Hand-over note after the visit to the joint purchasing office for railway workshops and technical colleges.

They need a six-axis robot arm that carries an arc welding torch, to take over long seams for which they can't find welders. They buy by open tender. With our other customers, plan for 1,000 a year.

**The work**
- Payload 16 kg at the tool flange, its centre of mass up to 100 mm ahead of the flange and 50 mm off its axis.
- Reach at least 1,400 mm from the upright turning axis to the wrist centre.
- Turns at least 150 degrees each way on its foot, and rolls the wrist at least 160 degrees each way.
- At least 100 deg/s on the three large axes and 280 deg/s at the wrist.
- Repeats within 0.2 mm.
- Two shifts, indoors, in spatter and grinding dust. The torch lead must stay off the workpiece, and a knocked torch must stop the arm.

**What it must fit**
- Tool flange to ISO 9409-1-40-4-M6.
- Floor anchors already set, M20 on a 440 mm square.
- Three-phase 200 V, 4.5 kW. The control cabinet is a separate job.
- At most 450 kg complete, since their hoists lift half a tonne.

**Safety and upkeep**
- It holds still when the power fails. The three large axes are caught at the ends of their travel even if the control fails at full speed.
- The tender scores upkeep by the buyer's own fitters: any motor changed and all greasing done with hand tools, the arm staying on its anchors. Bearings and seals must be catalogue items.

**Money and our shop**
The tender will go near 32,000 dollars with cabinet, so the arm may cost us 15,000 to build. We are a machine builder with our own foundry. Our furnaces harden steel only; light alloys go out to a contractor. Fitters are scarce, so count their hours.

The designer's answer:

**What each axis has to hold**

1. **Lengths.** The shoulder axis lies 200 mm ahead of the turning axis. The lower arm is 600 mm long, and the forearm 770 mm, offset 115 mm above the elbow. With the forearm raised 60 degrees from square to the lower arm, the wrist centre is 1,355 mm from the shoulder, so the reach is 1,555 mm.

2. **Loads.** The payload's centre is 206 mm from the wrist centre: 16 × 9.81 × 0.206 = 32 N m. With the lower arm level, the shoulder holds about 65 kg at 0.6 m and the 29 kg arm at 0.25 m, about 450 N m. At full stretch I estimate 120 kg m² about the turning axis.

**Keeping the elbow light**

3. **A parallel link moves the forearm.** A motor and reducer at the elbow would be simpler, but they weigh 30 kg. That adds 30 × 9.81 × 0.6 = 177 N m to the lower arm's drive, which would also have to hold most of the forearm's own 260 N m, and so pass its rated 720. So both drives sit in the turret, one on each side. The right one turns a 210 mm crank, and a link pulls the elbow housing's tail. The price is a forearm travel of +60 to -65 degrees and three corners of the range that the controller must bar.

4. **Both shoulder drives are alike:** 2 kW motor, 141:1 cycloidal reducer and mounting plate. This serves the cost aim, and the buyer stocks one spare.

5. **Torque needed against torque given.** The letters run from foot to flange.

| Axis | Needed, N m | Rated / peak, N m | Drive |
|---|---|---|---|
| S, turning | acceleration | 500 / 1,400 | 1.5 kW, 131.7:1 |
| L, lower arm | about 450 | 720 / 1,960 | 2 kW, 141:1 |
| U, forearm | about 260 | 720 / 1,500 | 2 kW, 141:1 |
| R, roll | about 34 | 50 / 120 | 400 W, 80:1 |
| B, bend | about 34 | 38 / 95 | 200 W, 80:1 |
| T, flange | 8 | 21 / 44 | 200 W, 50:1 |

S gets 1,400 / 120 = 11.7 rad/s², so it reaches 120 deg/s in 0.18 s. L and U turn their motors at 120 × 141 / 6 = 2,820 a minute.

6. **The link sets U's peak.** At -65 degrees, 1,500 N m puts 1,500 / (0.21 × cos 65°) = 16.9 kN on it. It bows 49 mm to clear the arm's foot, which adds 830 N m of bending and brings it to about 86 MPa. Hence ductile iron, and an amplifier limit below the reducer's own peak. Beyond 45 degrees the controller lowers this limit to 1,000 N m for the elbow housing's sake, which leaves the link 86 × 1,000 / 1,500 = 57 MPa. It is still sized for the 86, in case the controller fails to.

**Leads that survive the spatter**

7. **The harness runs mostly inside.** Outside loops would hang in spatter and snag. The S reducer is hollow, and a fixed tube with a 44 mm bore guards the leads. They hang in a loop in the pedestal, so about 0.74 m takes the twist: 170 / 0.74 = 230 degrees a metre, on cable rated for 360. The arm therefore needs a hollow pedestal.

8. **The elbow turns on two short trunnions,** not a through shaft, so the leads cross between them. On the roll axis four 5 mm leads pass an acetal tube inside the hollow gear set: 180 / 0.59 = 305 degrees a metre.

9. **The torch lead stays outside,** where it can be changed. A tray on a post carries it, and a spring balancer on a jib holds it off the work.

**A stiff roll joint and a small wrist**

10. **Two taper roller bearings, 80 × 110, carry the forearm;** the roll gear carries torque only. U's peak tilts the joint with 1,400 N m. Over load centres 43 mm apart that is 33 kN, against a static rating of 128 kN.

11. **The wrist motors lie in the forearm,** 300 and 150 mm behind the bend axis, with belts under side covers. Motors at the elbow would spare the leads across the roll axis, but need nested shafts with more bearings and gears, and so more fitters' hours. All four wrist pulleys are one part, and so are both covers.

12. **The torch keeps its place.** A pilot with a pin, or two dowels, locates every joint from flange to torch. A collision sensor opens the stop circuit, and a laminate bracket keeps welding current out of the wrist.

**Catching a runaway**

13. **Every motor has a brake. S, L and U also have switches and buffers.** At 120 deg/s S carries 0.5 × 120 × 2.09² = 262 J. At 172 degrees a lug drives a steel slider into a polyurethane block, which takes this in 22 mm, or 8 degrees. That leaves out the runaway motor: until its contactors drop it can push with 1,400 N m, which over those 8 degrees is another 195 J. The stops of all three axes must still be worked out with their motors pushing. A rubber pad and a buffer catch the lower arm; two buffers meet the link's eyes.

**Iron where weight is cheap, aluminium where it is lifted**

14. **Castings, not weldments.** At 1,000 a year patterns pay, and welded boxes would eat fitters' hours. Base, turret, lower arm, crank and link are iron from our foundry. Elbow housing and forearm are A356 aluminium, because iron in the same sections weighs 2.6 times as much. Both go out for T6 treatment before milling.

15. **The pedestal is welded** from plate and 360 mm pipe, with holes for the 440 mm anchor square. Its top is milled after welding, so that the screws don't bend the iron foot.

**Making**
- Sand castings: 2 or 3 mm of stock on most machined faces, 1.5 degrees of draft on the limbs' sides, hollows cored.
- The lower arm's shoulder bores are finished in one set-up, so that both reducers line up.
- Shafts, pins and trunnions: turned steel, ground where bearings or seals need it.
- Flat covers, shims and switch brackets: laser-cut sheet, with no press tools.
- Bought: motors, reducers, bearings, seals, belts, mitre gears, buffers, switches, connectors, sensor, torch and balancer.

**Assembly and service**
1. Join S reducer, turret and base; bolt the base to the pedestal; fit the S motor.
2. Put the crank into the lower arm's foot, lower the arm between the cheeks, and add both shoulder drives from outside.
3. Build the roll drive and its bearings into the elbow housing, hang it on shimmed trunnions, and pin the link.
4. Add forearm, wrist, motors and belts.
5. Draw in the tested harness from the base with S and R at mid-travel; clamp, press the elbow's foam strips in beside the leads, plug, grease and close.
6. Add boom and torch.

L, U and R motors are in the open; S is under the turret cover, B and T behind belt covers. Prop the arm before an L or U motor comes off, since its brake goes with it. An R, B or T motor also takes its brake along and frees the roll or the wrist, so support the torch first. A forgotten prop drops the arm, so a warning plate over each shoulder motor calls for prop and lock before its screws are loosened. It is glued to the motor plate, since a new motor would come without it. Lower arm and crank each need that lock to the turret, sized for their 450 and 260 N m. It is still to be worked out: a motor can fail at any angle, so the lock must hold at any. The S grease nipple is also under the turret cover.

**Check against the brief**

The locks above and the new rear stop and safety monitor below aren't in the model yet, and the end stops aren't yet sized for the motors' push; all of this holds up its release.
- Payload 16 kg: to be tested. The rated torques hold it. The bend axis has only about a tenth to spare. S bearings see about 1 kN m of static tilt, to be confirmed against the reducer's rating.
- Reach: met, 1,555 mm.
- Turning and roll: met by the axes, 170 and 180 degrees each way; whether the torch lead follows to both ends is to be tested.
- Speed: met on the large axes, 120 deg/s. At the wrist 320 deg/s asks 4,270 motor turns a minute, to be tested under load.
- Repeatability: to be tested.
- Two shifts: to be tested. At the ends of U's travel, with its full peak reversed, I estimate 58 MPa in the elbow housing against an endurance of about 60. A crack there drops the forearm, so beyond 45 degrees either way the controller, which knows the lower arm's angle as well as the crank's, lowers the amplifier's limit to 1,000 N m: 58 × 1,000 / 1,500 = 39 MPa, at the price of slower starts and stops. At 45 degrees the full peak gives 58 × cos 65° / cos 45° = 35 MPa, if the stress follows the link's pull.
- Spatter, dust and torch lead: seals and boom provided; to be tested.
- Knocked torch: sensor provided; to be tested.
- Flange and anchors: met, four M6 on a 40 mm circle round a 25 mm bore, and 22 mm holes for the M20 on the 440 mm square.
- 200 V, 4.5 kW: to be tested. The motors add up to 6.3 kW, so this relies on their never all working at full power together. The controller must see to that, with a limit on their sum that is yet to be set.
- Mass: met, 370 kg estimated; heavy castings could bring it to 390.
- Holding and catching: brakes to be tested, and end stops too, once they are sized for the motors' push. Missed in the three barred corners, where only the controller keeps the arm from striking itself. The lower arm's rear stop and switch must come forward until link and tray clear the turret, which costs backward travel. The tray is barred from 73 degrees back, so the buffer must have stopped the arm by then; its stroke is still to be worked out, and so is a place for the switch, which would come under its guard's foot. For the forearm's corner, a safety monitor apart from the controller must cut L and U early enough for their brakes to stop them, a distance still to be measured.
- Upkeep: missed for the L and U motors until their locks are worked out. Access is there for every motor and nipple; hand-tool work to be tried.
- Catalogue bearings and seals: met for bearings; the shaft seals' thin sections are to be confirmed with the supplier. A gasket or a foam block that we cut to shape would miss this, so the connector plate is bedded in liquid gasket, and two catalogue foam strips, 15 mm thick, are pressed in on both sides of the leads at the elbow. The 25 mm channel squeezes the two from 30 to 25 mm, and to 17 at the thickest lead. The turret seal is spliced from stock profile, and the S output seal goes with its reducer.
- Cost: not costed. Like shoulder drives, iron castings, shared wrist parts and laser-cut covers serve it. Parts and fitters' hours have to be added up against the 15,000 dollars before release.

design.py (build123d, millimetres) builds the pieces and their assembly, and ends with product, the parts list, where each made piece names the folder of its shop programs. Its other words: bodies: what moves as one, the first standing still; joins: how the copies of a body hold; joints: a tree, each at 0 in the pose drawn; loops: pins that close a linkage; couples: gears, screws, belts and cables; cables: drawn only; order: each copy with the way it comes from, and how far; show: about six seconds of the product at work; stands: false if it is held, hung or bolted down; mounted: what a wall, door or bench holds; yearly: how many are made in a year; spec: the ratings, loads, sizes and flows of such a product; drives: what moves each axis; tools: tool points with their payload; tolerances: datums, sizes and fits that matter, by piece. Part 1 of 5:

FILE: design.py
"""Six-axis arc welding robot with a parallel link, 16 kg payload, on its pedestal with cable boom and torch."""

import math
from functools import cache
from typing import NamedTuple

from build123d import *


# ---------------------------------------------------------------- axes
PEDESTAL_H = 260
SHOULDER_X, SHOULDER_Z = 200, 585
ARM_L = 600
ELBOW_UP = 115
FOREARM_L = 770
FLANGE_X = 100
CRANK_L = 210
LINK_Y = -40
POSE = {"S": -8, "L": -56, "U": -47, "R": 0, "B": 98, "T": 0}  # U: the forearm's rise against the lower arm
TRAVEL = {"S": (-170, 170), "L": (-90, 150), "U": (-65, 60), "R": (-180, 180), "B": (-135, 135), "T": (-350, 350)}
LEAST_RISE = -125  # the end of the crank's own travel, U - L
BARRED = {"link on the turret cover": {"L": (-90, -75), "U": (-40, 35)}, "tray on the turret or base": {"L": (-90, -73), "U": (35, 60)},
          "forearm on the turret, base or pedestal": {"U - L": (TRAVEL["U"][0] - TRAVEL["L"][1], LEAST_RISE)}}  # corners of the travel that the controller keeps out of
RISE = POSE["U"] - POSE["L"]  # of forearm and crank, above level

# ---------------------------------------------------------------- shop sizes
STOCK = 3  # on cast faces that are machined
DRAFT = 1.5
PRINT_L = 25  # cores reach so far out of a casting
PLAY = 0.04  # off the diameter of a pilot
PRESS = 0.04  # interference of a bearing ring in a bored seat; half of it on a ground journal, a quarter for the smallest rings
EDGE_BREAK = 0.3  # of the cut edges that a hand meets on pieces too large to tumble
SHIM_T = 0.5  # the middle size; the fitter picks from 0.2 to 0.8
PITCH = {3: 0.5, 4: 0.7, 5: 0.8, 6: 1, 8: 1.25, 10: 1.5, 12: 1.75, 16: 2}
CLEAR = {3: 3.4, 4: 4.5, 5: 5.5, 6: 6.6, 8: 9, 10: 11, 12: 13.5, 16: 18}  # ISO 273
CAP_HEAD = {4: (7, 3), 5: (8.5, 4), 6: (10, 5), 8: (13, 6), 10: (16, 8), 12: (18, 10), 16: (24, 14)}  # ISO 4762: head, key
BUTTON_HEAD = {3: (5.7, 2), 4: (7.6, 2.5), 5: (9.5, 3)}  # ISO 7380: head, key
KEY = {10: (3, 1.4), 14: (5, 2.3), 19: (6, 2.8), 28: (8, 3.3), 45: (6, 1.8)}  # DIN 6885 by shaft, a low key in the hollow 45: width, depth in the hub

# ---------------------------------------------------------------- pedestal and base
PLATE_W, FLOOR_T, TOP_T, TOP_CORNER = 500, 15, 20, 70
TOP_BLANK_T = 25  # the top plate is faced flat once the pedestal is welded
ANCHOR_PITCH, ANCHOR_D = 440, 22
COLUMN_D, COLUMN_WALL = 360, 6
COLUMN_H = PEDESTAL_H - FLOOR_T - TOP_T
PEDESTAL_BORE = 300
RIB_W, RIB_T = 88, 10
RIB_RELIEF = (20, 15)  # width and depth, under each foot screw
FOOT_W, FOOT_T, FOOT_PITCH = 385, 31, 335
BASE_D, BASE_LIP_D, BASE_H, BASE_WELL_D = 424, 442, 145, 404
DECK_Z, DECK_T = 50, 12
BOX_X, BOX_W, BOX_H = -305, 220, 125
HATCH_X, HATCH_SIZE, HATCH_WINDOW = -263, (76, 190), (54, 150)
SOCKET_Y, SOCKET_Z, DRAIN_FITTING_Z = 52, 62, 102
COVER_T, PANEL_T = 2, 4
DOG_R, DOG_SIZE, DOG_GAP = 190, (24, 57), 2  # the switch opens at S = 171 either way
S_SWITCH_Z = 192  # the seat of its nut, behind the rear cover

# ---------------------------------------------------------------- end stops
STOP_ANGLE, STOP_R = 172, 160  # either way, the turret's lug drives a slider into one of two buffers
STOP_BUFFER, STOP_PRELOAD = (40, 50, 40), 0.5  # takes 260 J in 22 of stroke, which is 8 degrees
SLIDER_L, SLIDER_H, TONGUE_T, TONGUE_H = 60, 49, 20, 15
TROUGH_L = SLIDER_L + 2 * (STOP_BUFFER[1] - STOP_PRELOAD)
TROUGH_Z, BED_Z, ABUTMENT_Z, ABUTMENT_T = 66, 76, 108, 28
STOP_LUG_R, STOP_LUG_W, STOP_LUG_Z = (124, 178), 36, 134
L_BUFFER, L_BUFFER_AT = (50, 40, 10, 16), (52, 58, 486)  # diameter, height, stud, its length; the arm's back meets it at L = -91
U_BUFFER, U_STOP_ANGLE = (40, 25, 8, 12), 66  # the link's eyes meet one each, either way
SWITCH_OVER = 0.5  # the switches of L and U open so many degrees past each end of the travel
U_SWITCH_R, U_SWITCH_ANGLE = 70, 90  # in the arm's foot, on a bracket that comes out through the crank's slot
L_SWITCH_R, L_DOG_ANGLE = 134, 25.5  # one in each cheek; it meets the edge of its dog so far from the arm's centre line
L_DOG, L_DOG_Y, L_DOG_Z, L_DOG_SCREWS = (58, 20, 3), 78, 123, (33, 49)  # the left dog is for the rear end, the right one for the front

# ---------------------------------------------------------------- S drive
S_REDUCER_Z = 68
S_CARRIER_D, S_CASE_D, S_FLANGE_D, S_FLANGE = 176, 199, 250, (26, 48)
S_REDUCER_L, S_GEAR_SEAT, S_SLEEVE_D = 72, 78, 70
S_RATIO = 36.75
MODULE, PINION_TEETH, GEAR_TEETH, GEAR_W, BACKLASH = 2, 24, 86, 14, 0.1
S_MOTOR_X, S_MOTOR_Z = -MODULE * (PINION_TEETH + GEAR_TEETH) / 2, 184
S_BEARING_Z = 163
TUBE_PILOT_D = 54

# ---------------------------------------------------------------- turret and shoulder
DRUM_D, SKIRT_Z, FLOOR_Z, FLOOR_TOP, DRUM_TOP, DRUM_CROWN = 436, 150, 168, 180, 276, 13
SKIRT_D, SKIRT_TOP, SEAL_LIP_D = 430, 170, 431  # the seal's seat and track
HUB_Z = S_REDUCER_Z + S_FLANGE[1]
CHEEK_IN, CHEEK_OUT, CHEEK_R = 87, 120, 116
LIFT_X, LIFT_Y, LIFT_Z = 96, 104, 672  # seats for two eye bolts DIN 580 M16
TOWER_Y, TOWER_TOP, TOWER_ROOF = 168, 442, 10
SIDE_COVER_AT, SIDE_COVER, SIDE_WINDOW = (88, 362), (104, 124), (68, 90)
REAR_X, REAR_Z, REAR_COVER, REAR_WINDOW = -236, 222, (160, 76), (120, 48)
LID_X, LID_Z, LID_SIZE, LID_WINDOW, LID_H = -70, 292, (256, 164), (222, 134), 48
LID_WALL = 4
GUARD_AT, GUARD_SIZE, GUARD_FOOT, GUARD_SCREWS = (48, 440), (36, 195), (24, 90), ((120, -16), (180, -16))  # the sheet behind the L motor and the rear switch
GROMMET_AT, DECK_CLAMP_AT, LEAD_HOLE_D = (120, 144, 435), (92, 50, 280), 32  # the harness's plugs pass these holes
DRUM_PLUG_ANGLE, DRUM_PLUG_Z, ZERO_MARK_ANGLE = -9, 219, 28
PAD_AT, PAD_SLOPE, PAD_SIZE = (201, 0, 307), 30, (80, 50, 50)  # 80 Shore A: from L = 152.5 it takes 240 J in 28 of the 35 over its screws' heads
PAD_BROW, PAD_BEVEL = 10, 20  # its face ends so far above the screws, and its top slopes back from there, under the swing of the link's eye
OUTPUT_Y = 76  # the reducers' output faces
RV_OUT_D, RV_CASE_D, RV_FLANGE_D, RV_FLANGE, RV_L = 124, 160, 189, (27, 43), 74
RV_RATIO, RV_OUT_CIRCLE = 141, 92
RV_PILOT, GREASE_RECESS, GREASE_DUCT_D = (44, 7), (66, 2), 8  # in the carrier's output face, and what gathers its spent grease
MOTOR_PLATE_D, MOTOR_PLATE_T, MOTOR_PLATE_SINK = 220, 41, 12
WARNING_PLATE, WARNING_PLATE_Y = (60, 16, 0.5), 94  # over each shoulder motor, on the plate that stays when the motor goes

# ---------------------------------------------------------------- lower arm, crank, link
FOOT_R, FOOT_Y = 108, 85
SLOT_Y, CABLE_SLOT_Y = (-57, 42), (0, 41)
SLOT_BEAD_AT, SLOT_BEAD_D = (96, 34), 14  # rounds the cable slot's end
CRANK_Y = (-54, -26)
CRANK_T = CRANK_Y[1] - CRANK_Y[0]
ARM_WALL = 7
ARM_FRONT_WALL = (0, 3, 6, 1, 0)  # what the front wall gains, row by row, where it meets the stop pad
HEAD_R, HEAD_IN, HEAD_OUT = 48, 45, 78
POINTER, POINTER_Y = [(36, ARM_L + 22, 9), (50, ARM_L + 31, 4)], (65, 75)  # on the left ear, for the zero mark of U
EYE_R, EYE_W = 34, 46
FORK_R, FORK_GAP, FORK_W = 30, 51, 76
FORK_Y = LINK_Y + 1.5  # the middle of the gap, which takes the spacer's flange too
PIN_D, PIN_PILOT_D = 20, 28
CRANK_PILOT_D = 60
CENTRING_BORE, EAR_RELIEF = 40, 12  # the left bores of the arm are finished from the right, as far as the bar reaches
TRUNNION_D, TRUNNION_CAP, TRUNNION_BOSS = 45, (76, 9), (36, 3)

# ---------------------------------------------------------------- elbow housing and R drive
HOUSING_WALL = 8
HOUSING_REAR, HOUSING_SIDE, HOUSING_TOP = -238, 44, 78
NOSE_X, NOSE_D, BULKHEAD_T = 50, 146, 16
LUG_Y = 43
KEEL_R, TAIL_BLEND_R = 30, 8  # where the keel runs into the elbow lug and into the tail
LUG_FLOOR = (5, 6, 8, 9, 9)  # what the floor gains, row by row toward the elbow lug
CHANNEL_X, CHANNEL_Y = (-26, 16), 12.5  # the harness's way through the elbow lug, between two webs that tie its bearing seats
HARNESS_SEAL, HARNESS_SEAL_AT = (46, 15, 20), (sum(CHANNEL_X) / 2, 0, -80)  # one of two foam strips, which the channel squeezes from 30 to 25
SEAL_LANES = {"R power": 9, "wrist signals": 2, "B power": -5, "T power": -10.5}  # the leads' places along its slit
PORT_AT, PORT_D, PORT_COVER_D, PORT_RIM_T = (-165, -14), 72, 96, 16
WINDOW_RIM_T, WINDOW_RIM_X, PULLEY_ROOM_D = 22, (-28, 6), 76  # the wall round the belt window, from where to where it swells, and its relief for the pulley
R_GROMMET_AT = (-40, -40)
BLANKING_AT, BLANKING_D = (-86, -71, -25), 16  # a spare way for the user's leads
ELBOW_CLAMP_AT, ELBOW_CLAMP_WALL = (-146, -60, -28), 12
R_MOTOR_Y = 88
BELT_PITCH, BELT_W, BELT_T = 5, 9, 1.7  # HTD 5M
R_TEETH, R_MOTOR_TEETH, WRIST_TEETH = 40, 25, 20
R_BELT_X = 18
CASE_L, CASE_H, CASE_Y, CASE_EAR = 33, 92, 130, (124, 10)
CASE_SHIM_T = 3  # the belt goes on slack without it; the fitter picks from 2.7 to 3.3
CASE_FOOT_Y = HOUSING_SIDE + CASE_SHIM_T

# ---------------------------------------------------------------- forearm and wrist
ROLL_HOUSING_L, ROLL_FLANGE_T, ROLL_PILOT = 75, 11, (80, 4)
BELL_X, BELL_D, NECK_D = NOSE_X + ROLL_HOUSING_L + 1 + ROLL_FLANGE_T, 144, 90
FLUTE_X, FLUTE_W, FLUTE_FLOOR, FLUTE_END = 155, 40, 42.5, 326
SIDE_Y, WIDE_X, WIDE_R, EAR_R = 58, 388, 50, 55
WRIST_GAP, EAR_BOSS_Y, CROTCH = 46, 40, (68, 122)
CLIP_SEATS, CLIP_REACH, CLIP_T = ((440, 50), (590, 52)), 10, 2.5  # the sensor lead's clips on the forearm's back
BELT_COVER_H, BELT_COVER_WALL = 26, 3.5
B_MOTOR_X, T_MOTOR_X, MOTOR_WINDOW_R = 470, 620, 12
WRIST_PLATE_T, PULLEY_Y, EAR_SEAT_Y = 3, 61.5, 50
WRIST_R, WRIST_Y, WRIST_NOSE_D, WRIST_FACE_X = 50, 38, 88, 62
MITRE_MODULE, MITRE_TEETH, MITRE_SEAT, MITRE_FLOOR = 1.5, 20, 29, 14
FLANGE_D, FLANGE_T, FLANGE_BORE, FLANGE_CIRCLE = 50, 13, 25, 40  # ISO 9409-1-40-4-M6

# ---------------------------------------------------------------- boom and tool
BOOM_FOOT, POST_FLANGE, POST_CAP = (220, 76, 12), (96, 76, 8), (160, 64, 6)
POST_X, POST_W, POST_WALL, POST_H = 136, 50, 3, 214
POST_Z = HOUSING_TOP + BOOM_FOOT[2] + POST_FLANGE[2]
TRAY_Z = POST_Z + POST_H + POST_CAP[2]
TRAY_W, TRAY_H, TRAY_T, TRAY_Y = 72, 18, 3, -14
TRAY_KNEE_X, TRAY_L, TRAY_TAIL_L, TRAY_DROP = -205, 570, 310, 45
STRUT_W, STRUT_T, STRUT_FOOT_Z, STRUT_FOOT_L = 40, 4, -56, 46
JIB_D, JIB_WALL, JIB_Z, JIB_X, JIB_R = 20, 3, 186, 58, 40
JIB_LEGS, JIB_ANGLE = (96, 384, 88), 47
HOOK_BACK = 12  # of the balancer's hook from the jib's tip
ADAPTER_D, ADAPTER_T = 90, 12
SENSOR_L = 86
BRACKET_SIZE, BRACKET_BACK = (20, 138, 26), 22
TORCH_AT = (28, 110)
TORCH_LEAD_D, TORCH_LEAD_Y, SENSOR_LEAD_D = 13, 8, 5  # the torch lead is a 25 mm2 cable inside its gas hose

# ---------------------------------------------------------------- what holds the harness
CLAMP, TOWER_CLAMP, ENCODER_CLAMP, CLAMP_T = (20, 17), (28, 21), (10, 12), 2  # P-clips: bundle, reach from the screw
WRIST_CONNECTOR_L, SHOULDER_CONNECTOR_L = 44, 64
BASE_CLAMP_X, BASE_CLAMP_Y = -160, 40
HARNESS_PLATE, HARNESS_PLATE_X, BOX_FLOOR = (112, 152, 4), -205, 11  # it slides in with the harness, and is screwed down through the hatch
TOWER_CLAMP_AT, TOWER_CLAMP_LEAN = (80, 122, 364), 15
DECK_CLAMP = (58, 40, 10)
SHOULDER_CLAMP_AT, SHOULDER_CLAMP_LEAN = (76, 466), 20  # on the stop block: the leads reach the L axis from behind, clear of their slot's end
LEDGE_X, LEDGE_Z, ARM_CLAMP_Y, ARM_EARTH_Y = 60, 92, 8, -30
GUIDE_D, GUIDE_T, GUIDE_BORE, GUIDE_SEAT_D = 70, 8, 14, 68
ARM_GUIDE_AT, FOREARM_GUIDE_X = (8, 0, 532), 332

# Bearings and seals: bore, outside, width
S_MAIN_BEARING, S_GEAR_BEARING, TUBE_SEAL, S_OUTPUT_SEAL = (150, 180, 14), (65, 85, 10), (52, 72, 8), (S_CASE_D, 222, 8)
RV_BEARING, RV_SEAL, CRANK_BEARING = (118, 140, 12), (123, 141, 6), (140, 175, 18)
ELBOW_BEARING, ELBOW_SEAL = (35, 62, 18), (45, 62, 7)
ROLL_BEARING, ROLL_SEAL = (80, 110, 20), (90, 110, 7)
LINK_BEARING, LINK_SEAL = (20, 42, 15), (28, 42, 5)
WRIST_BEARING, SHAFT_BEARING, SHAFT_SEAL, FLANGE_SEAL = (30, 47, 9), (10, 22, 6), (10, 19, 7), (50, 62, 5)

FRONT, REAR, LEFT, RIGHT, UP, DOWN = (1, 0, 0), (-1, 0, 0), (0, 1, 0), (0, -1, 0), (0, 0, 1), (0, 0, -1)
STANDING = (Align.CENTER, Align.CENTER, Align.MIN)


# ================================================================ ways of modelling
def on(point, normal):
    """The work plane of a face at that point, looking that way."""
    return Plane(point, (0, 1, 0) if normal[0] else (1, 0, 0), normal)


def polar(radius, angle):
    return radius * math.cos(math.radians(angle)), radius * math.sin(math.radians(angle))


def ring(circle, count, start=0):
    return tuple(polar(circle / 2, start + 360 * k / count) for k in range(count))


def grid(across, along):
    return tuple((i * across / 2, j * along / 2) for i, j in ((1, 1), (-1, 1), (-1, -1), (1, -1)))


def corners(width, height, radius, x=0, y=0):
    """The four circles that a rounded rectangle is drawn round."""
    return [(x + u, y + v, radius) for u, v in grid(width - 2 * radius, height - 2 * radius)]


def band(circles, inset=0.0, at=Plane.XY):
    """The sketch that a band takes round circles (x, y, radius), anticlockwise. A negative radius is a hollow."""
    circles = [(Vector(x, y), r - inset) for x, y, r in circles]
    normals = []
    for (a, r), (b, s) in zip(circles, circles[1:] + circles[:1]):
        normals.append((b - a).normalized().rotate(Axis.Z, -math.degrees(math.acos((r - s) / (b - a).length))))
    edges = []
    for k, (centre, r) in enumerate(circles):
        came, goes, (after, s) = normals[k - 1], normals[k], circles[(k + 1) % len(circles)]
        edges += [Edge.make_tangent_arc(centre + came * r, came.rotate(Axis.Z, 90), centre + goes * r), Edge.make_line(centre + goes * r, after + goes * s)]
    return Face(Wire(edges)).moved(at.location)


def prism(circles, at, height, draft=0.0):
    """A band extruded from a plane."""
    with BuildPart() as solid:
        if draft:
            loft([band(circles, 0, at), band(circles, abs(height) * math.tan(math.radians(draft)), at.offset(height))], ruled=True)
        else:
            extrude(band(circles, 0, at), height, dir=at.z_dir)
    return solid.part


def slab(circles, y0, y1, edge=0.0, parting=0.0):
    """A side outline (x, z, radius) from y0 to y1, drafted both ways from the parting, its edges rounded."""
    start = min(max(parting, y0), y1)
    with BuildPart() as solid:
        loft([band(circles, abs(y - start) * math.tan(math.radians(DRAFT)), Plane.XZ.offset(-y)) for y in sorted({y0, start, y1})], ruled=True)
        if edge:
            fillet([e for e in solid.edges() if any(y != start and abs(e.center().Y - y) < 1e-4 for y in (y0, y1))], edge)
    return solid.part


def limb(rows, along, wall=0.0):
    """A casting lofted along "x" or "z" through rows (station, low, high, y0, y1, right radius, left radius), parted at y = 0."""
    sections = []
    for station, low, high, y0, y1, right, left in rows:
        mid, lean = 11, math.tan(math.radians(DRAFT))
        a, b = right - (y0 + right) * lean, left + (y1 - left) * lean
        circles = [(y1 - left, low + b, left), (y1 - left, high - b, left), (0, high - mid, mid),
                   (y0 + right, high - a, right), (y0 + right, low + a, right), (0, low + mid, mid)]
        plane = Plane.YZ.offset(station) if along == "x" else Plane((0, 0, station), LEFT, DOWN)
        sections.append(band(circles, wall, plane))
    with BuildPart() as solid:
        loft(sections)
    return solid.part


def spun(points, at=Plane.XY):
    """A profile of (diameter, height) or (diameter, height, corner radius), revolved about the plane's normal."""
    with BuildPart() as solid:
        with BuildSketch(Plane(at.origin, at.x_dir, -at.y_dir)) as profile:
            Polygon(*[(p[0] / 2, p[1]) for p in points], align=None)
            for d, z, radius in [p for p in points if len(p) == 3]:
                fillet(profile.vertices().sort_by_distance((d / 2, z, 0))[0], radius)
        revolve(axis=Axis(at.origin, at.z_dir))
    return solid.part


def rod(at, d, z0, z1, draft=0.0):
    """A cylinder on the plane's normal, d at z0; with draft it narrows toward z1."""
    return spun([(0, z0), (d, z0), (d - 2 * abs(z1 - z0) * math.tan(math.radians(draft)), z1), (0, z1)], at)


class Turned(NamedTuple):
    """A turned piece from z = 0 up. Outside and inside are steps of (diameter, height at which it ends)."""
    outside: tuple
    inside: tuple = ()
    lead: float = 0.5

    @property
    def length(self):
        return self.outside[-1][1]

    def contour(self, inner=False):
        """Points (diameter, z), with a lead-in chamfer on each corner that stands out."""
        steps, way = ((self.inside or ((0, self.length),)), -1) if inner else (self.outside, 1)
        points, start = [], 0
        for k, (d, end) in enumerate(steps):
            free = [d > 0 and (not 0 <= n < len(steps) or way * (d - steps[n][0]) > 2 * self.lead) for n in (k - 1, k + 1)]
            points += [(d - 2 * way * self.lead, start), (d, start + self.lead)] if free[0] else [(d, start)]
            points += [(d, end - self.lead), (d - 2 * way * self.lead, end)] if free[1] else [(d, end)]
            start = end
        return points

    def bore(self):
        return spun([(0, 0), *self.contour(True), (0, self.length)])

    def solid(self, z=0):
        return spun(self.contour() + self.contour(True)[::-1], Plane.XY.offset(z))


class Seat(NamedTuple):
    """A round face or recess, machined to depth under a plane. Within the diameter "open" there is no floor to cut."""
    at: Plane
    d: float
    depth: float = 0
    open: float = 0
    lead: float = 0
    over: float = STOCK + 1

    def solids(self):
        mouth = [(self.d, -self.lead), (self.d + 2 * self.lead, 0), (self.d, 0)] if self.lead else []
        return spun([(0, -self.depth), (self.d, -self.depth), *mouth, (self.d, self.over), (0, self.over)], self.at).solids()

    def core(self, through=False, out=PRINT_L):
        """The recess as it is cast."""
        return rod(self.at, self.d - 2 * STOCK, -self.depth + (-STOCK - 1 if through else STOCK), out)


class Spigot(NamedTuple):
    """An outside diameter, milled to depth under a plane with a cutter of that width."""
    at: Plane
    d: float
    depth: float
    width: float = 16

    def solids(self):
        outside = self.d + 2 * self.width
        return spun([(self.d, -self.depth), (outside, -self.depth), (outside, 1), (self.d, 1)], self.at).solids()


class Flat(NamedTuple):
    """An oblong face or pocket, milled to depth under a plane."""
    at: Plane
    width: float
    height: float
    depth: float = 0
    radius: float = 10
    over: float = STOCK + 1
    open: tuple = (0, 0)

    def solids(self):
        return prism(corners(self.width, self.height, self.radius), self.at.offset(-self.depth), self.depth + self.over).solids()

    def core(self):
        """The pocket as it is cast."""
        return prism(corners(self.width - 2 * STOCK, self.height - 2 * STOCK, self.radius - STOCK), self.at.offset(STOCK - self.depth), self.depth + STOCK)


class Holes(NamedTuple):
    """A pattern of holes. kind: "tap" or "clear" for a screw of that size; "drill" or "ream" to that size. sink: a counterbore's diameter and depth."""
    at: Plane
    spots: tuple
    size: float
    depth: float
    kind: str = "tap"
    through: bool = False
    sink: tuple = ()
    fine: float = 0

    @property
    def pitch(self):
        return self.fine or PITCH[self.size]

    @property
    def d(self):
        return CLEAR[self.size] if self.kind == "clear" else self.size

    @property
    def drill(self):
        return round(self.size - self.pitch + 0.001, 1) if self.kind == "tap" else round(self.d - (0.2 if self.d < 13 else 0.5) * (self.kind == "ream"), 1)

    @property
    def full(self):
        """How deep tap or reamer goes."""
        return self.depth + self.through * (2.2 * self.pitch if self.kind == "tap" else 0.5)

    @property
    def drilled(self):
        """How deep the drill's full diameter goes."""
        return self.full + (2 * self.pitch if self.kind == "tap" else self.kind == "ream")

    @property
    def tip(self):
        return self.drilled + 0.3 * self.drill

    def places(self, rise=0):
        return [self.at.location * Pos(x, y, rise) for x, y in self.spots]

    def radial_places(self):
        """The places, each with its x pointing away from the pattern's middle."""
        return [place * Rot(0, 0, math.degrees(math.atan2(y, x))) for place, (x, y) in zip(self.places(), self.spots)]

    def solids(self):
        mouth = [(self.sink[0], -self.sink[1]), (self.sink[0], 1)] if self.sink else []
        steps = [(0, -self.tip), (self.drill, -self.drilled), *([(self.drill, -self.full), (self.d, -self.full)] if self.drill != self.d else [])]
        one = spun([*steps, (self.d, -self.sink[1] if self.sink else 1), *mouth, (0, 1)])
        return [one.solid().moved(place) for place in self.places()]

    def mate(self, thickness, at=None, sink=()):
        """The clearance holes of the piece that is screwed on: a plate on z = 0, unless its face is given."""
        return Holes(at or on((0, 0, thickness), UP), self.spots, self.size, thickness, "clear", True, sink)

    def threads(self):
        return [{"male": False, "d": self.size, "pitch": self.pitch, "from": list(a.position), "to": list(b.position)} for a, b in zip(self.places(), self.places(-self.depth))]


def machine(*features):
    """Takes the features out of the piece that is being built."""
    add([solid for feature in features for solid in feature.solids()], mode=Mode.SUBTRACT, clean=False)


def plate(width, height, thickness, radius, *patterns, x=0):
    """A flat blank on z = 0 with the clearance holes for patterns of screws."""
    with BuildPart() as blank:
        with BuildSketch():
            with Locations((x, 0)):
                RectangleRounded(width, height, radius)
            for holes in patterns:
                with Locations(*holes.spots):
                    Circle(CLEAR[holes.size] / 2, mode=Mode.SUBTRACT)
        extrude(amount=thickness)
    return blank.part


def sheet_angle(leg, thickness, foot):
    """Sheet on z = 0, the +x end of its leg bent down at an inner radius of one thickness into a foot of that depth."""
    with BuildPart() as sheet:
        extrude(leg, thickness, dir=UP)
        end = sheet.faces().sort_by(Axis.X)[-1]
        revolve(end, Axis((end.center().X, 0, -thickness), LEFT), 90)
        extrude(sheet.faces().sort_by(Axis.Z)[0], foot - thickness)
    return sheet.part


def half_tooth(radius, pitch_radius, thickness):
    """Half the angle that a 20 degree involute tooth takes up at that radius."""
    involute = lambda angle: math.tan(angle) - angle
    base = pitch_radius * math.cos(math.radians(20))
    return math.degrees(thickness / 2 / pitch_radius + involute(math.radians(20)) - involute(math.acos(min(base / radius, 1))))


def toothed(flank, teeth, at=Plane.XY):
    """A wheel's outline from one flank, (radius, half angle) from root to tip. The first tooth lies on +x."""
    edges, step, root, tip = [], 360 / teeth, flank[0], flank[-1]
    for k in range(teeth):
        rising, falling = ([Vector(polar(r, k * step + way * a)) for r, a in flank] for way in (-1, 1))
        edges += [Edge.make_spline(rising), Edge.make_three_point_arc(rising[-1], polar(tip[0], k * step), falling[-1]), Edge.make_spline(falling[::-1]),
                  Edge.make_three_point_arc(falling[0], polar(root[0], (k + 0.5) * step), polar(root[0], (k + 1) * step - root[1]))]
    return Face(Wire(edges)).moved(at.location)


def spur(teeth, at=Plane.XY):
    pitch = MODULE * teeth / 2
    radii = [pitch + MODULE * f for f in (-1.25, -0.7, -0.3, 0.1, 0.6, 1)]
    return toothed([(r, half_tooth(r, pitch, math.pi * MODULE / 2 - BACKLASH)) for r in radii], teeth, at)


def keyway(shaft, z0, z1, play=0.0):
    """A hub's keyway on +x; with play, the key that goes into it."""
    with BuildPart() as way:
        with Locations((0, 0, z0)):
            Box(shaft / 2 + KEY[shaft][1] - 5 * play, KEY[shaft][0] - play, z1 - z0, align=(Align.MIN, Align.CENTER, Align.MIN))
    return way.part


# ================================================================ catalogue sizes of the bought drives
class Motor(NamedTuple):
    """An AC servo motor: flange face on z = 0, shaft toward +z, sockets on +y."""
    frame: float
    diagonal: float
    flange_t: float
    circle: float
    screw: int
    spigot: float
    shaft: int
    collar: float
    shaft_l: float
    stator_l: float
    brake_l: float
    encoder: tuple
    plugs: tuple  # power, encoder
    end_screw: int = 0

    @property
    def spots(self):
        return ring(self.circle, 4, 45)

    def socket(self, encoder=False):
        """The mouth of the power or encoder socket, which looks toward the flange."""
        size, end = self.plugs[encoder][0], -self.stator_l - self.brake_l
        return Pos(0.7 * size * (-1 if encoder else 1), self.frame / 2 + 0.65 * size, end - 2 if encoder else end + min(size + 4, self.brake_l - 1))


# Diameter, length, thread and its pitch: no power plug fits an encoder's socket
MOTOR_PLUG, S_MOTOR_PLUG, WRIST_PLUG = (44, 40, 38.1, 1.41), (27, 32, 23, 1), (14, 20, 12, 1)
ENCODER_PLUG, WRIST_ENCODER_PLUG = (20, 26, 16, 1), (10, 20, 8, 1)
SHOULDER_MOTOR = Motor(168, 176, 14, 200, 10, 114.3, 28, 6, 30, 89, 42, (104, 38), (MOTOR_PLUG, ENCODER_PLUG), 8)
S_MOTOR = Motor(120, 128, 12, 145, 8, 110, 19, 12, 31, 78, 40, (76, 30), (S_MOTOR_PLUG, ENCODER_PLUG), 8)
R_MOTOR = Motor(80, 80, 8, 90, 5, 70, 14, 6, 27, 68, 32, (70, 24), (WRIST_PLUG, WRIST_ENCODER_PLUG))
WRIST_MOTOR = Motor(60, 62, 8, 70, 4, 50, 10, PULLEY_Y - SIDE_Y, 15.5, 50, 26, (54, 20), (WRIST_PLUG, WRIST_ENCODER_PLUG), 4)


class WaveGear(NamedTuple):
    """A strain wave unit along z, its output toward +z; z = 0 is the face that it is bolted on."""
    ratio: int
    cup: float
    rear: tuple  # diameter, z
    flange: tuple  # diameter, from, to
    front: tuple  # diameter, z
    output: tuple  # diameter, z
    hub: float  # z at which the output hub and its bearing begin
    bearing: tuple  # crossed roller; the R set has none
    shaft: tuple  # diameter, bore, z of its shoulder, z of its end
    fixing: tuple  # spots, screw
    driving: tuple  # spots, screw, depth
    teeth: float  # z at which the splines begin
    input_bearing: tuple  # one in the case, one in the output hub
    snout: tuple = ()  # diameter, z; it carries the first of them out to the load

    @property
    def start(self):
        return (self.snout or self.rear)[1]


R_GEAR = WaveGear(50, 82, (80, -8), (110, 0, 14), (88, 21), (68, 42), 18, (), (45, 36, -12, -32), (ring(100, 8, 22.5), 5), (ring(54, 9, 20), 6, 12), 3, (45, 58, 7))
B_GEAR = WaveGear(80, 62, (71, -10), (88, -7, 0), (70, 11), (50, 15), 4, (44, 62, 7), (10, 0, -11.5, -23.5), (ring(79, 8, 22.5), 4), (ring(30, 6), 5, 9), -4.5, (10, 19, 5))
T_GEAR = WaveGear(50, 44, (52, -10), (82, 0, 7), (60, 22), (48, 25), 14, (44, 55, 8), (10, 0, MITRE_SEAT - WRIST_FACE_X, MITRE_FLOOR - WRIST_FACE_X), (ring(74, 8, 22.5), 4),
                  (ring(37, 4, 45)[1:], 5, 10), -7, (10, 22, 6), (30, -31))
CENTRE = ((0, 0),)


# ================================================================ pedestal
FOOT_SCREWS = Holes(on((0, 0, TOP_T), UP), grid(FOOT_PITCH, FOOT_PITCH), 16, TOP_T, through=True)
FOOT_DOWELS = Holes(on((0, 0, TOP_T), UP), ((172, 128), (172, -128)), 12, TOP_T, "ream", True)


def make_floor_plate():
    with BuildPart() as piece:
        with BuildSketch():
            RectangleRounded(PLATE_W, PLATE_W, 8)
            Circle(PEDESTAL_BORE / 2, mode=Mode.SUBTRACT)
            with GridLocations(ANCHOR_PITCH, ANCHOR_PITCH, 2, 2):
                Circle(ANCHOR_D / 2, mode=Mode.SUBTRACT)
        extrude(amount=FLOOR_T)
    return piece.part


def make_column():
    with BuildPart() as piece:
        with BuildSketch():
            Circle(COLUMN_D / 2)
            Circle(COLUMN_D / 2 - COLUMN_WALL, mode=Mode.SUBTRACT)
        extrude(amount=COLUMN_H)
    return piece.part


def make_pedestal_rib():
    with BuildPart() as piece:
        with BuildSketch() as outline:
            Rectangle(RIB_W, COLUMN_H, align=Align.MIN)
            chamfer(outline.vertices().group_by(Axis.X)[0], 10)  # clears the column's welds
            with Locations((math.hypot(*FOOT_SCREWS.spots[0]) - COLUMN_D / 2, COLUMN_H)):  # drill and tap run out here, and the welds stop short of it
                SlotOverall(2 * RIB_RELIEF[1], RIB_RELIEF[0], rotation=90, mode=Mode.SUBTRACT)
        extrude(amount=RIB_T)
    return piece.part


def top_plate_blank():
    with BuildPart() as blank:
        with BuildSketch() as outline:
            Rectangle(PLATE_W, PLATE_W)
            chamfer(outline.vertices(), TOP_CORNER)
            Circle(PEDESTAL_BORE / 2, mode=Mode.SUBTRACT)
        extrude(amount=TOP_BLANK_T)
    return blank.part


def make_top_plate():
    with BuildPart() as piece:
        add(top_plate_blank())
        split(bisect_by=FOOT_SCREWS.at, keep=Keep.BOTTOM)
        machine(FOOT_SCREWS, FOOT_DOWELS)
    return piece.part


# ================================================================ base: the origin is on the S axis, in the mounting face
BOX_FACE, HATCH_FACE = on((BOX_X, 0, SOCKET_Z), REAR), on((HATCH_X, 0, BOX_H), UP)
DECK_UNDER, DECK_BOSS = on((0, 0, DECK_Z), DOWN), on((0, 0, S_REDUCER_Z + 3), UP)
SEAL_FLOOR = DECK_BOSS.offset(3)
SEAL_BOSS, SEAL_BOSS_D, SUMP_D = SEAL_FLOOR.offset(S_OUTPUT_SEAL[2]), 238, 208
GREASE_OUTLET = ((-94, 20),)  # from the sump under the reducer, so that fresh grease flushes it from top to bottom
EARTH_BOSS = on((BOX_X + 83, 0, 84), REAR)
BASE_DOWEL_DEPTH, BASE_DOWEL_SLOT = 16, (FOOT_DOWELS.size + PLAY, FOOT_DOWELS.size + 2)  # one dowel places the base; the other, in a slot that points at it, only sets its angle
HARNESS_PLATE_SCREWS = Holes(on((HARNESS_PLATE_X, 0, BOX_FLOOR), UP), ((-45, 68), (-45, -68)), 5, BOX_FLOOR, through=True)
BASE_CLAMP_SCREWS = Holes(on((BASE_CLAMP_X - HARNESS_PLATE_X, 0, HARNESS_PLATE[2]), UP), tuple((0, side * (BASE_CLAMP_Y + CLAMP[1])) for side in (1, -1)), 5, HARNESS_PLATE[2], through=True)
BASE_CUTS = {
    "sole": Flat(on((-47, 0, 0), DOWN), 540, 440, open=(250, 250)),
    "screw face": Seat(DECK_UNDER, 178, open=48),
    "tube pilot": Seat(DECK_UNDER, TUBE_PILOT_D, 25, 48, 0.5),
    "carrier screws": Holes(DECK_UNDER, ring(140, 9), 12, 21, "clear", True),
    "tube screws": Holes(DECK_UNDER, ring(67, 3), 4, 9),
    "harness plate screws": HARNESS_PLATE_SCREWS._replace(at=on((HARNESS_PLATE_X, 0, 0), DOWN)),
    "grease outlet": Holes(DECK_UNDER, GREASE_OUTLET, 6, 10, sink=(14, 2)),
    "grease duct": Holes(DECK_UNDER, GREASE_OUTLET, 5, 21, "drill", True),
    "dowel": Holes(on((0, 0, 0), DOWN), FOOT_DOWELS.spots[:1], FOOT_DOWELS.size, BASE_DOWEL_DEPTH, "ream"),
    "dowel slot": Flat(on((*FOOT_DOWELS.spots[0], 0), DOWN), *BASE_DOWEL_SLOT, BASE_DOWEL_DEPTH, 4.5, 1),
    "foot screws": FOOT_SCREWS.mate(FOOT_T + 2, on((0, 0, 0), DOWN)),
    "rim": Seat(on((0, 0, BASE_H), UP), BASE_LIP_D + 6, open=BASE_WELL_D - 4),
    "dog": Flat(on((DOG_R, 0, BASE_H), UP), DOG_SIZE[0], DOG_SIZE[1] + 12),
    "boss": Seat(SEAL_BOSS, SEAL_BOSS_D + 6, open=SUMP_D - 4),
    "seal seat": Seat(SEAL_BOSS, S_OUTPUT_SEAL[1], S_OUTPUT_SEAL[2], SUMP_D - 10, 0.8, 1),
    "sump": Seat(SEAL_FLOOR, SUMP_D, 3, 160, over=1),
    "carrier seat": Seat(DECK_BOSS, S_CARRIER_D, 3, 48, 0.5),
    "stop trough": Flat(on((-STOP_R, 0, ABUTMENT_Z), UP), STOP_BUFFER[0], TROUGH_L, ABUTMENT_Z - TROUGH_Z, 8.5, 1),
    **{f"spot face {k + 1}": Seat(on((x, y, FOOT_T), UP), 28, over=2.2) for k, (x, y) in enumerate(FOOT_SCREWS.spots)},
    "hatch face": Flat(on((HATCH_X - 6, 0, BOX_H), UP), 92, BOX_W + 10),
    "hatch screws": Holes(HATCH_FACE, grid(40, 172), 5, 10, through=True),
    "panel face": Flat(BOX_FACE, BOX_W + 16, BOX_H + 20, open=(160, 70)),
    "panel screws": Holes(BOX_FACE, (*grid(200, 100), (100, 0), (-100, 0)), 5, 10),
    "earth face": Seat(EARTH_BOSS, 26, over=3),
    "earth screw": Holes(EARTH_BOSS, CENTRE, 5, 10),
}
DRAIN_HOLES = Holes(on((0, 0, DECK_Z + DECK_T), UP), tuple(polar(145, angle) for angle in (22.5, 112.5, -112.5, -22.5)), 7, DECK_T, "drill", True)  # they also hold the casting on its fixture


@cache
def base_skin():
    sole = Plane.XY.offset(-STOCK)
    with BuildPart() as skin:
        add(prism(corners(FOOT_W, FOOT_W, 26), sole, FOOT_T + 2 + STOCK, 2))
        fillet(skin.edges().group_by(Axis.Z)[-1], 4)
        add(spun([(0, -STOCK), (BASE_D + 4, -STOCK), (BASE_D, BASE_H - 19, 6), (BASE_LIP_D, BASE_H - 11), (BASE_LIP_D - 1, BASE_H + STOCK), (0, BASE_H + STOCK)]))
        fillet([edge for edge in skin.edges(Select.NEW) if edge.center().Z > 0], 5)
        add(prism(corners(160, BOX_W + 4, 8, BOX_X - STOCK - 1 + 80), sole, BOX_H + STOCK + 2, 1))
        add(prism(corners(24, 30, 4, BASE_LIP_D / 2), Plane.XY.offset(BASE_H - 34).rotated((0, 0, ZERO_MARK_ANGLE)), 32, 2))  # lug for the zero mark
    return skin.part


@cache
def base_well():
    """The well round the reducer, with the bosses that stand in it."""
    floor, sump, boss, deck = DECK_Z + DECK_T, SEAL_FLOOR.origin.Z, SEAL_BOSS.origin.Z + STOCK, Plane.XY.offset(DECK_Z)
    with BuildPart() as well:
        add(spun([(0, sump), (SUMP_D - 6, sump), (SUMP_D + 6, boss), (SEAL_BOSS_D, boss), (SEAL_BOSS_D + 3, floor, 5), (BASE_WELL_D - 4, floor, 5), (BASE_WELL_D, BASE_H + 10), (0, BASE_H + 10)]))
        add(prism(corners(76, TROUGH_L + ABUTMENT_T, 5, -STOP_R - 11), deck, BED_Z - DECK_Z, DRAFT), mode=Mode.SUBTRACT)  # the stop's bed and abutments
        for side in (1, -1):
            add(prism(corners(70, ABUTMENT_T + STOCK, 5, -STOP_R - 10, side * (TROUGH_L + ABUTMENT_T - STOCK) / 2), deck, ABUTMENT_Z - DECK_Z, DRAFT), mode=Mode.SUBTRACT)
        add(prism(corners(*DOG_SIZE, 4, DOG_R + 6), Plane.XY.offset(BASE_H + STOCK + 1), DECK_Z - BASE_H, -DRAFT), mode=Mode.SUBTRACT)  # dog for the overtravel switch
    return well.part


@cache
def base_room():
    """The cable chamber under the deck and the connector box."""
    with BuildPart() as room:
        add(spun([(0, -PRINT_L), (BASE_WELL_D - 2, -PRINT_L), (BASE_WELL_D, -STOCK), (BASE_WELL_D - 2, DECK_Z + 1, 6), (176, DECK_Z + 1), (162, DECK_Z - STOCK), (0, DECK_Z - STOCK)]))
        for angle in (0, 45, 90, 135, 225, 270, 315):  # ribs
            add(prism(corners(130, 11, 4, 155), Plane.XY.offset(DECK_Z + 4).rotated((0, 0, angle)), -40, 2), mode=Mode.SUBTRACT)
        add(BASE_CUTS["tube pilot"].core(True))
        add(prism(corners(180, 2 * (SOCKET_Z - BOX_FLOOR), 10), BOX_FACE.offset(PRINT_L), -PRINT_L - 86))
        add(prism(corners(170, 38, 8, 0, 19), on((-230, 0, BOX_FLOOR), FRONT), 70))
        add(rod(EARTH_BOSS, 22, -4, 2, 15), mode=Mode.SUBTRACT)
        add(prism(corners(*HATCH_WINDOW, 8), HATCH_FACE.offset(-20), 20 + PRINT_L))
    return room.part


def make_base():
    with BuildPart() as piece:
        add(base_skin())
        add(base_well(), mode=Mode.SUBTRACT)
        add(base_room(), mode=Mode.SUBTRACT)
        machine(DRAIN_HOLES, *BASE_CUTS.values())
    return piece.part


class Connector(NamedTuple):
    """A size of MIL-DTL-5015 box receptacle, and its place on the connector plate."""
    flange: float
    hole_pitch: float
    screw: int
    thread: tuple
    rear: float
    nut: float
    y: float

    @property
    def screws(self):
        return Holes(on((self.y, 0, PANEL_T), UP), grid(self.hole_pitch, self.hole_pitch), self.screw, PANEL_T, through=True)


CONNECTORS = {"Power": Connector(69.9, 55.6, 4, (63.5, 1.59), 61.1, 69, SOCKET_Y), "Signal": Connector(50.8, 39.7, 3, (44.45, 1.41), 42.9, 50, -SOCKET_Y)}  # sizes 40 and 28
BOARD_SIZE, BOARD_HOLES, STANDOFF = (44, 52, 1.6), ((0, 21), (0, -21)), (4.2, 10)
BOARD_TRUNK, BOARD_CELL, BOARD_ENCODERS = (17, 0), (-14, -20), ((-13, -10), (-13, 0), (-13, 10))  # its sockets
PANEL_STANDOFFS = Holes(on((-4.5, 0, PANEL_T), UP), BOARD_HOLES, STANDOFF[0], PANEL_T, "drill", True)

PANEL_FITTING = Holes(on((0, SOCKET_Z - DRAIN_FITTING_Z, PANEL_T), UP), CENTRE, 10, PANEL_T, through=True, fine=1)
PANEL_EARTH = Holes(on((SOCKET_Y, -44, PANEL_T), UP), CENTRE, 5, PANEL_T, through=True)  # the plate's earth stud; its seat and the receptacles' seats are zinc, free of paint
PANEL_HOLES = [*[shell.screws for shell in CONNECTORS.values()], PANEL_STANDOFFS, PANEL_FITTING, PANEL_EARTH]


def connector_plate_blank():
    with BuildPart() as blank:
        add(plate(BOX_W - 2, BOX_H - 3, PANEL_T, 5, BASE_CUTS["panel screws"]))
        for shell in CONNECTORS.values():
            with Locations((shell.y, 0)):
                Hole(shell.rear / 2 + 0.25)
    return blank.part


def make_connector_plate():
    with BuildPart() as piece:
        add(connector_plate_blank())
        machine(*PANEL_HOLES)
    return piece.part


def harness_plate_blank():
    return plate(*HARNESS_PLATE, 6, HARNESS_PLATE_SCREWS)


def make_harness_plate():
    with BuildPart() as piece:
        add(harness_plate_blank())
        machine(BASE_CLAMP_SCREWS)
    return piece.part


BATTERY_SIZE = (36, 66, 20)
BATTERY_SCREWS = Holes(on((0, 0, 0), UP), ((0, 28), (0, -28)), 3, 8)


def make_battery_hatch():
    return plate(*HATCH_SIZE, COVER_T, 6, BASE_CUTS["hatch screws"], BATTERY_SCREWS)


def make_encoder_board():
    with BuildPart() as piece:
        with BuildSketch():
            Rectangle(*BOARD_SIZE[:2])
            with Locations(*BOARD_HOLES):
                Circle(1.6, mode=Mode.SUBTRACT)
        extrude(amount=BOARD_SIZE[2])
    return piece.part


# The lug that strikes the tongue lies over a shoulder, and so keeps the slider from tipping.
SLIDER_PLAN, SLIDER_TOP = corners(STOP_BUFFER[0] - 0.5, SLIDER_L, 2), on((0, 0, SLIDER_H + TONGUE_H), UP)
SLIDER_CUTS = {f"shoulder {k}": Flat(on((0, side * (TONGUE_T / 2 + 13), SLIDER_TOP.origin.Z), UP), STOP_BUFFER[0] + 24, 26, TONGUE_H, over=1) for k, side in enumerate((1, -1), 1)}


def make_stop_slider():
    with BuildPart() as piece:
        extrude(band(SLIDER_PLAN), SLIDER_H + TONGUE_H, dir=UP)
        machine(*SLIDER_CUTS.values())
    return piece.part


# ================================================================ S drive
GUARD_TUBE = Turned(((78, 5), (TUBE_PILOT_D - PLAY, 22), (TUBE_SEAL[0], 145)), ((44, 145),))
GUARD_TUBE_HOLES = BASE_CUTS["tube screws"].mate(5, on((0, 0, 0), DOWN))
CENTRE_GEAR = Turned(((MODULE * (GEAR_TEETH + 2), GEAR_W),), ((S_SLEEVE_D, 7), (140, GEAR_W)), 0.3)
GEAR_SCREWS = Holes(on((0, 0, S_GEAR_SEAT), UP), ring(86, 6), 5, 5.9, through=True)
CENTRE_GEAR_HOLES = GEAR_SCREWS.mate(7)
PINION = Turned(((36, 10), (MODULE * (PINION_TEETH + 2), 26)), ((S_MOTOR.shaft, 20), (26, 26)), 0.3)


def make_guard_tube():
    with BuildPart() as piece:
        add(GUARD_TUBE.solid())
        machine(GUARD_TUBE_HOLES)
    return piece.part


def make_centre_gear():
    with BuildPart() as piece:
        extrude(spur(GEAR_TEETH), GEAR_W, dir=UP)
        add(CENTRE_GEAR.bore(), mode=Mode.SUBTRACT)
        machine(CENTRE_GEAR_HOLES)
    return piece.part


def make_pinion():
    with BuildPart() as piece:
        hub_d, hub_l = PINION.outside[0]
        Cylinder(hub_d / 2, hub_l, align=STANDING)
        extrude(spur(PINION_TEETH, Plane.XY.offset(hub_l)), PINION.length - hub_l, dir=UP)
        add(PINION.bore(), mode=Mode.SUBTRACT)
        add(keyway(S_MOTOR.shaft, 0, PINION.length), mode=Mode.SUBTRACT)
    return piece.part


# ================================================================ turret: the origin is the base's
SIDES = {"left": 1, "right": -1}
HUB_FACE, GEAR_CEILING = on((0, 0, HUB_Z), DOWN), on((0, 0, S_BEARING_Z), DOWN)
S_MOTOR_FACE, LID_FACE, REAR_FACE = on((S_MOTOR_X, 0, S_MOTOR_Z), UP), on((LID_X, 0, LID_Z), UP), on((REAR_X, 0, REAR_Z), REAR)
PAD_FACE = on(PAD_AT, (polar(1, PAD_SLOPE)[0], 0, polar(1, PAD_SLOPE)[1]))
RV_CASE_SPOTS, RV_OUT_SPOTS, MOTOR_PLATE_SPOTS = ring(176, 16, 11.25), ring(RV_OUT_CIRCLE, 6), ring(205, 8, 22.5)

STOP_BLOCK, STOP_BLOCK_X, STOP_BLOCK_GRIP = (80, 55, 46), 66, CHEEK_OUT + STOCK - 1 - CHEEK_IN  # inside the left cheek
STOP_BLOCK_PLAN = corners(*STOP_BLOCK[:2], 4, STOP_BLOCK_X, CHEEK_IN - STOP_BLOCK[1] / 2)
STOP_BLOCK_CUTS = {
    "buffer stud": Holes(on(L_BUFFER_AT, UP), CENTRE, L_BUFFER[2], L_BUFFER[3] + 3),
    "screws": Holes(on((STOP_BLOCK_X + 10, CHEEK_IN, L_BUFFER_AT[2] - STOP_BLOCK[2] / 2), LEFT), ((16, 0), (-16, 0)), 12, 18),
    "clamp screw": Holes(on((SHOULDER_CLAMP_AT[0], CHEEK_IN - STOP_BLOCK[1], SHOULDER_CLAMP_AT[1]), RIGHT), CENTRE, 5, 10),
}
L_SWITCH_AT = {name: polar(L_SWITCH_R, 90 + side * (L_DOG_ANGLE + SWITCH_OVER) - end) for (name, side), end in zip(SIDES.items(), TRAVEL["L"])}  # from the L axis


def tower_top(side):
    return Plane((0, 0, TOWER_TOP)).rotated((-3 * side, 0, 0))


def side_cuts(name, side):
    cheek = on((SHOULDER_X, side * CHEEK_OUT, SHOULDER_Z), (0, side, 0))
    ledge = cheek.offset(OUTPUT_Y + RV_FLANGE[0] - CHEEK_OUT)
    cover = on((SIDE_COVER_AT[0], side * TOWER_Y, SIDE_COVER_AT[1]), (0, side, 0))
    return {
        f"{name} cheek": Seat(cheek, MOTOR_PLATE_D + 4, open=182),
        f"{name} flange recess": Seat(cheek, RV_FLANGE_D + 2, CHEEK_OUT - OUTPUT_Y - RV_FLANGE[0], 150),
        f"{name} reducer seat": Seat(ledge, RV_CASE_D, 17, 150, 0.5, 1),
        f"{name} reducer screws": Holes(ledge, RV_CASE_SPOTS, 8, 16, through=True),
        f"{name} plate screws": Holes(cheek, MOTOR_PLATE_SPOTS, 6, 14),
        f"{name} cover face": Flat(cover, SIDE_COVER[0] + 6, SIDE_COVER[1] + 6, open=(50, 70)),
        f"{name} cover screws": Holes(cover, grid(86, 104), 5, 10, through=True),
        f"{name} grommet hole": Holes(tower_top(side), ((GROMMET_AT[0], side * GROMMET_AT[1]),), LEAD_HOLE_D, TOWER_ROOF, "drill", True),
        f"{name} clamp screw": Holes(on((TOWER_CLAMP_AT[0], side * TOWER_CLAMP_AT[1], TOWER_CLAMP_AT[2]), (0, side, 0)), CENTRE, 5, 9.5),
        f"{name} switch hole": Holes(cheek.offset(STOCK), ((L_SWITCH_AT[name][0], -side * L_SWITCH_AT[name][1]),), 12, CHEEK_OUT + STOCK - CHEEK_IN, through=True, fine=1),
    }


TURRET_CUTS = {
    "hub face": Seat(HUB_FACE, 268, open=190),
    "lug face": Flat(on((STOP_R - 4, 0, HUB_Z), DOWN), 60, 44),
    "skirt": Spigot(on((0, 0, SKIRT_Z), DOWN), SKIRT_D, SKIRT_TOP - SKIRT_Z),
    "case seat": Seat(HUB_FACE, S_CASE_D, 26, 178, 0.8),
    "ceiling": Seat(GEAR_CEILING, 120, open=48),
    "bearing seat": Seat(GEAR_CEILING, S_GEAR_BEARING[1], S_GEAR_BEARING[2], 48, 0.5, 1),
    "seal seat": Seat(GEAR_CEILING.offset(-S_GEAR_BEARING[2]), TUBE_SEAL[1], TUBE_SEAL[2] + 1, 48, 0.5, 1),
    "case screws": Holes(HUB_FACE, ring(233, 10, 18), 10, 20),
    "switch hole": Holes(on((-DOG_R, 0, FLOOR_Z), DOWN), CENTRE, 12, S_SWITCH_Z + 2 - FLOOR_Z, through=True, fine=1),
    "lid face": Flat(LID_FACE, LID_SIZE[0] + 10, LID_SIZE[1] + 5, open=(190, 100)),
    "lid screws": Holes(LID_FACE, ((120, 40), (120, -40), (-120, 34), (-120, -34)), 5, 10),
    "motor face": Flat(S_MOTOR_FACE, 124, 124),
    "motor pilot": Seat(S_MOTOR_FACE, S_MOTOR.spigot, 4, 0, 0.5, 1),
    "pinion pocket": Seat(S_MOTOR_FACE.offset(-4), 56, 41.5, over=1),
    "tube hole": Seat(on((0, 0, S_MOTOR_Z + STOCK), UP), 56, 6, 48, over=1),
    "motor screws": Holes(S_MOTOR_FACE, S_MOTOR.spots, S_MOTOR.screw, 15),
    **{f"grease {name}": Holes(on((20, y, S_MOTOR_Z + STOCK), UP), CENTRE, 6, 25, through=True) for name, y in (("inlet", 50), ("vent", -50))},
    "deck clamp face": Flat(on(DECK_CLAMP_AT, UP), DECK_CLAMP[0] + 2, DECK_CLAMP[1] + 2, radius=8, over=6),
    "deck clamp hole": Holes(on(DECK_CLAMP_AT, UP), CENTRE, LEAD_HOLE_D, 11, "drill", True),
    "deck clamp screws": Holes(on(DECK_CLAMP_AT, UP), ((23, 0), (-23, 0)), 4, 10, through=True),
    **side_cuts("left", 1), **side_cuts("right", -1),
    "guard screws": Holes(on((GUARD_AT[0], CHEEK_OUT + STOCK, GUARD_AT[1]), LEFT), tuple((-back, -up) for up, back in GUARD_SCREWS), 5, 10),
    "rear face": Flat(REAR_FACE, 200, 104, open=(100, 30)),
    "rear screws": Holes(REAR_FACE, grid(142, 58), 5, 10),
    "switch seat": Flat(on((REAR_X, 0, REAR_Z), REAR), 60, 2 * (REAR_Z - S_SWITCH_Z), -REAR_X - DOG_R + 16, over=1),
    "pad screws": Holes(PAD_FACE, ((22, 0), (-22, 0)), 6, 14),
    "stop block screws": STOP_BLOCK_CUTS["screws"].mate(STOP_BLOCK_GRIP + 1, STOP_BLOCK_CUTS["screws"].at.offset(STOP_BLOCK_GRIP + 1), (20, 1)),
}
DRUM_PLUG_HOLE = Holes(Plane((*polar(DRUM_D / 2, DRUM_PLUG_ANGLE), DRUM_PLUG_Z), UP, (*polar(1, DRUM_PLUG_ANGLE), 0)), CENTRE, BLANKING_D, 10, "drill", True)
LIFT_FACE = on((LIFT_X, 0, LIFT_Z), UP)
LIFT_CUTS = {
    **{f"{name} eye seat": Seat(on((LIFT_X, side * LIFT_Y, LIFT_Z), UP), 50) for name, side in SIDES.items()},
    "eye bolts": Holes(LIFT_FACE, ((0, LIFT_Y), (0, -LIFT_Y)), 16, 30),
}


def tower(side, wall=0):
    """The hollow buttress outside a cheek, which leans forward out of the drum."""
    inner, outer = CHEEK_IN + 6, TOWER_Y + STOCK - 1
    plans = ((Plane.XY.offset(DRUM_TOP - 16 - 2 * wall), [(-82, inner + 14, 14), (176, inner + 14, 14), (137, 121, 34), (110, outer - 40, 40), (-56, outer - 24, 24)]),
             (tower_top(side).offset(-TOWER_ROOF if wall else 0), [(42, inner + 14, 14), (244, inner + 14, 14), (196, 127, 32), (158, outer - 40, 40), (54, outer - 24, 24)]))
    with BuildPart() as solid:
        loft([band([(x, side * y, r) for x, y, r in circles][::side], wall, plane) for plane, circles in plans], ruled=True)
    return solid.part


def tower_blends():
    """The fillets round the buttresses' feet, which run out at the drum's rim."""
    top = DRUM_TOP - 0.2
    with BuildPart() as blends:
        add(spun([(0, SKIRT_Z), (2 * DRUM_D, SKIRT_Z), (2 * DRUM_D, top - DRUM_CROWN), (0, top + DRUM_CROWN)]))
        add([tower(1), tower(-1)])
        fillet(blends.edges(Select.NEW), 10)
        add(spun([(0, FLOOR_Z), (DRUM_D - 20, FLOOR_Z), (DRUM_D - 20, DRUM_TOP - 2), (0, DRUM_TOP + 160)]), mode=Mode.INTERSECT)
    return blends.part


@cache
def turret_skin():
    # The cheeks meet drum and buttresses without blends
    crown = [(SHOULDER_X, SHOULDER_Z, CHEEK_R), (LIFT_X + 24, LIFT_Z + STOCK + 8, -8), (LIFT_X - 11, LIFT_Z + STOCK - 8, 8)]
    flank = [(-10, 503, -60), (-84, 266, 10), (160, 190, 12), (186, 330, 48)]
    cheek, left_cheek = [*crown, *flank], [*crown, (76, 630, 26), *flank]  # its rear corner carries the guard of an overtravel switch
    sill = [PAD_FACE.from_local_coords((0, v, -6)) for v in (-PAD_SIZE[1] / 2, PAD_SIZE[1] / 2)]
    bridge = [*[(corner.X, corner.Z, 6) for corner in sill], (150, 272, 10), (178, 192, 10)]  # under the stop pad
    mark = polar(DRUM_D / 2 + 14, ZERO_MARK_ANGLE)
    with BuildPart() as skin:
        add(spun([(0, SKIRT_Z), (DRUM_D, SKIRT_Z), (DRUM_D, DRUM_TOP, 10), (0, DRUM_TOP + DRUM_CROWN)]))
        add(tower_blends())
        add(slab(left_cheek, CHEEK_IN, CHEEK_OUT + STOCK, 5))
        add(slab(cheek, -CHEEK_OUT - STOCK, -CHEEK_IN, 5))
        add([tower(1), tower(-1)])
        add(slab(corners(80, 90, 9, REAR_X - STOCK - 1 + 40, REAR_Z), -90, 90, 5))
        fillet(skin.edges(Select.NEW), 6)
        add(prism(corners(LID_SIZE[0] + 2, LID_SIZE[1] + 2, 36), LID_FACE.offset(STOCK), -30))
        add(prism(bridge, Plane.XZ.offset(-CHEEK_IN - 8), 2 * CHEEK_IN + 16))
        add(slab(corners(30, 24, 3, mark[0] - 14, SKIRT_TOP + 18), 60, mark[1], 2))  # lug for the zero mark
    return skin.part
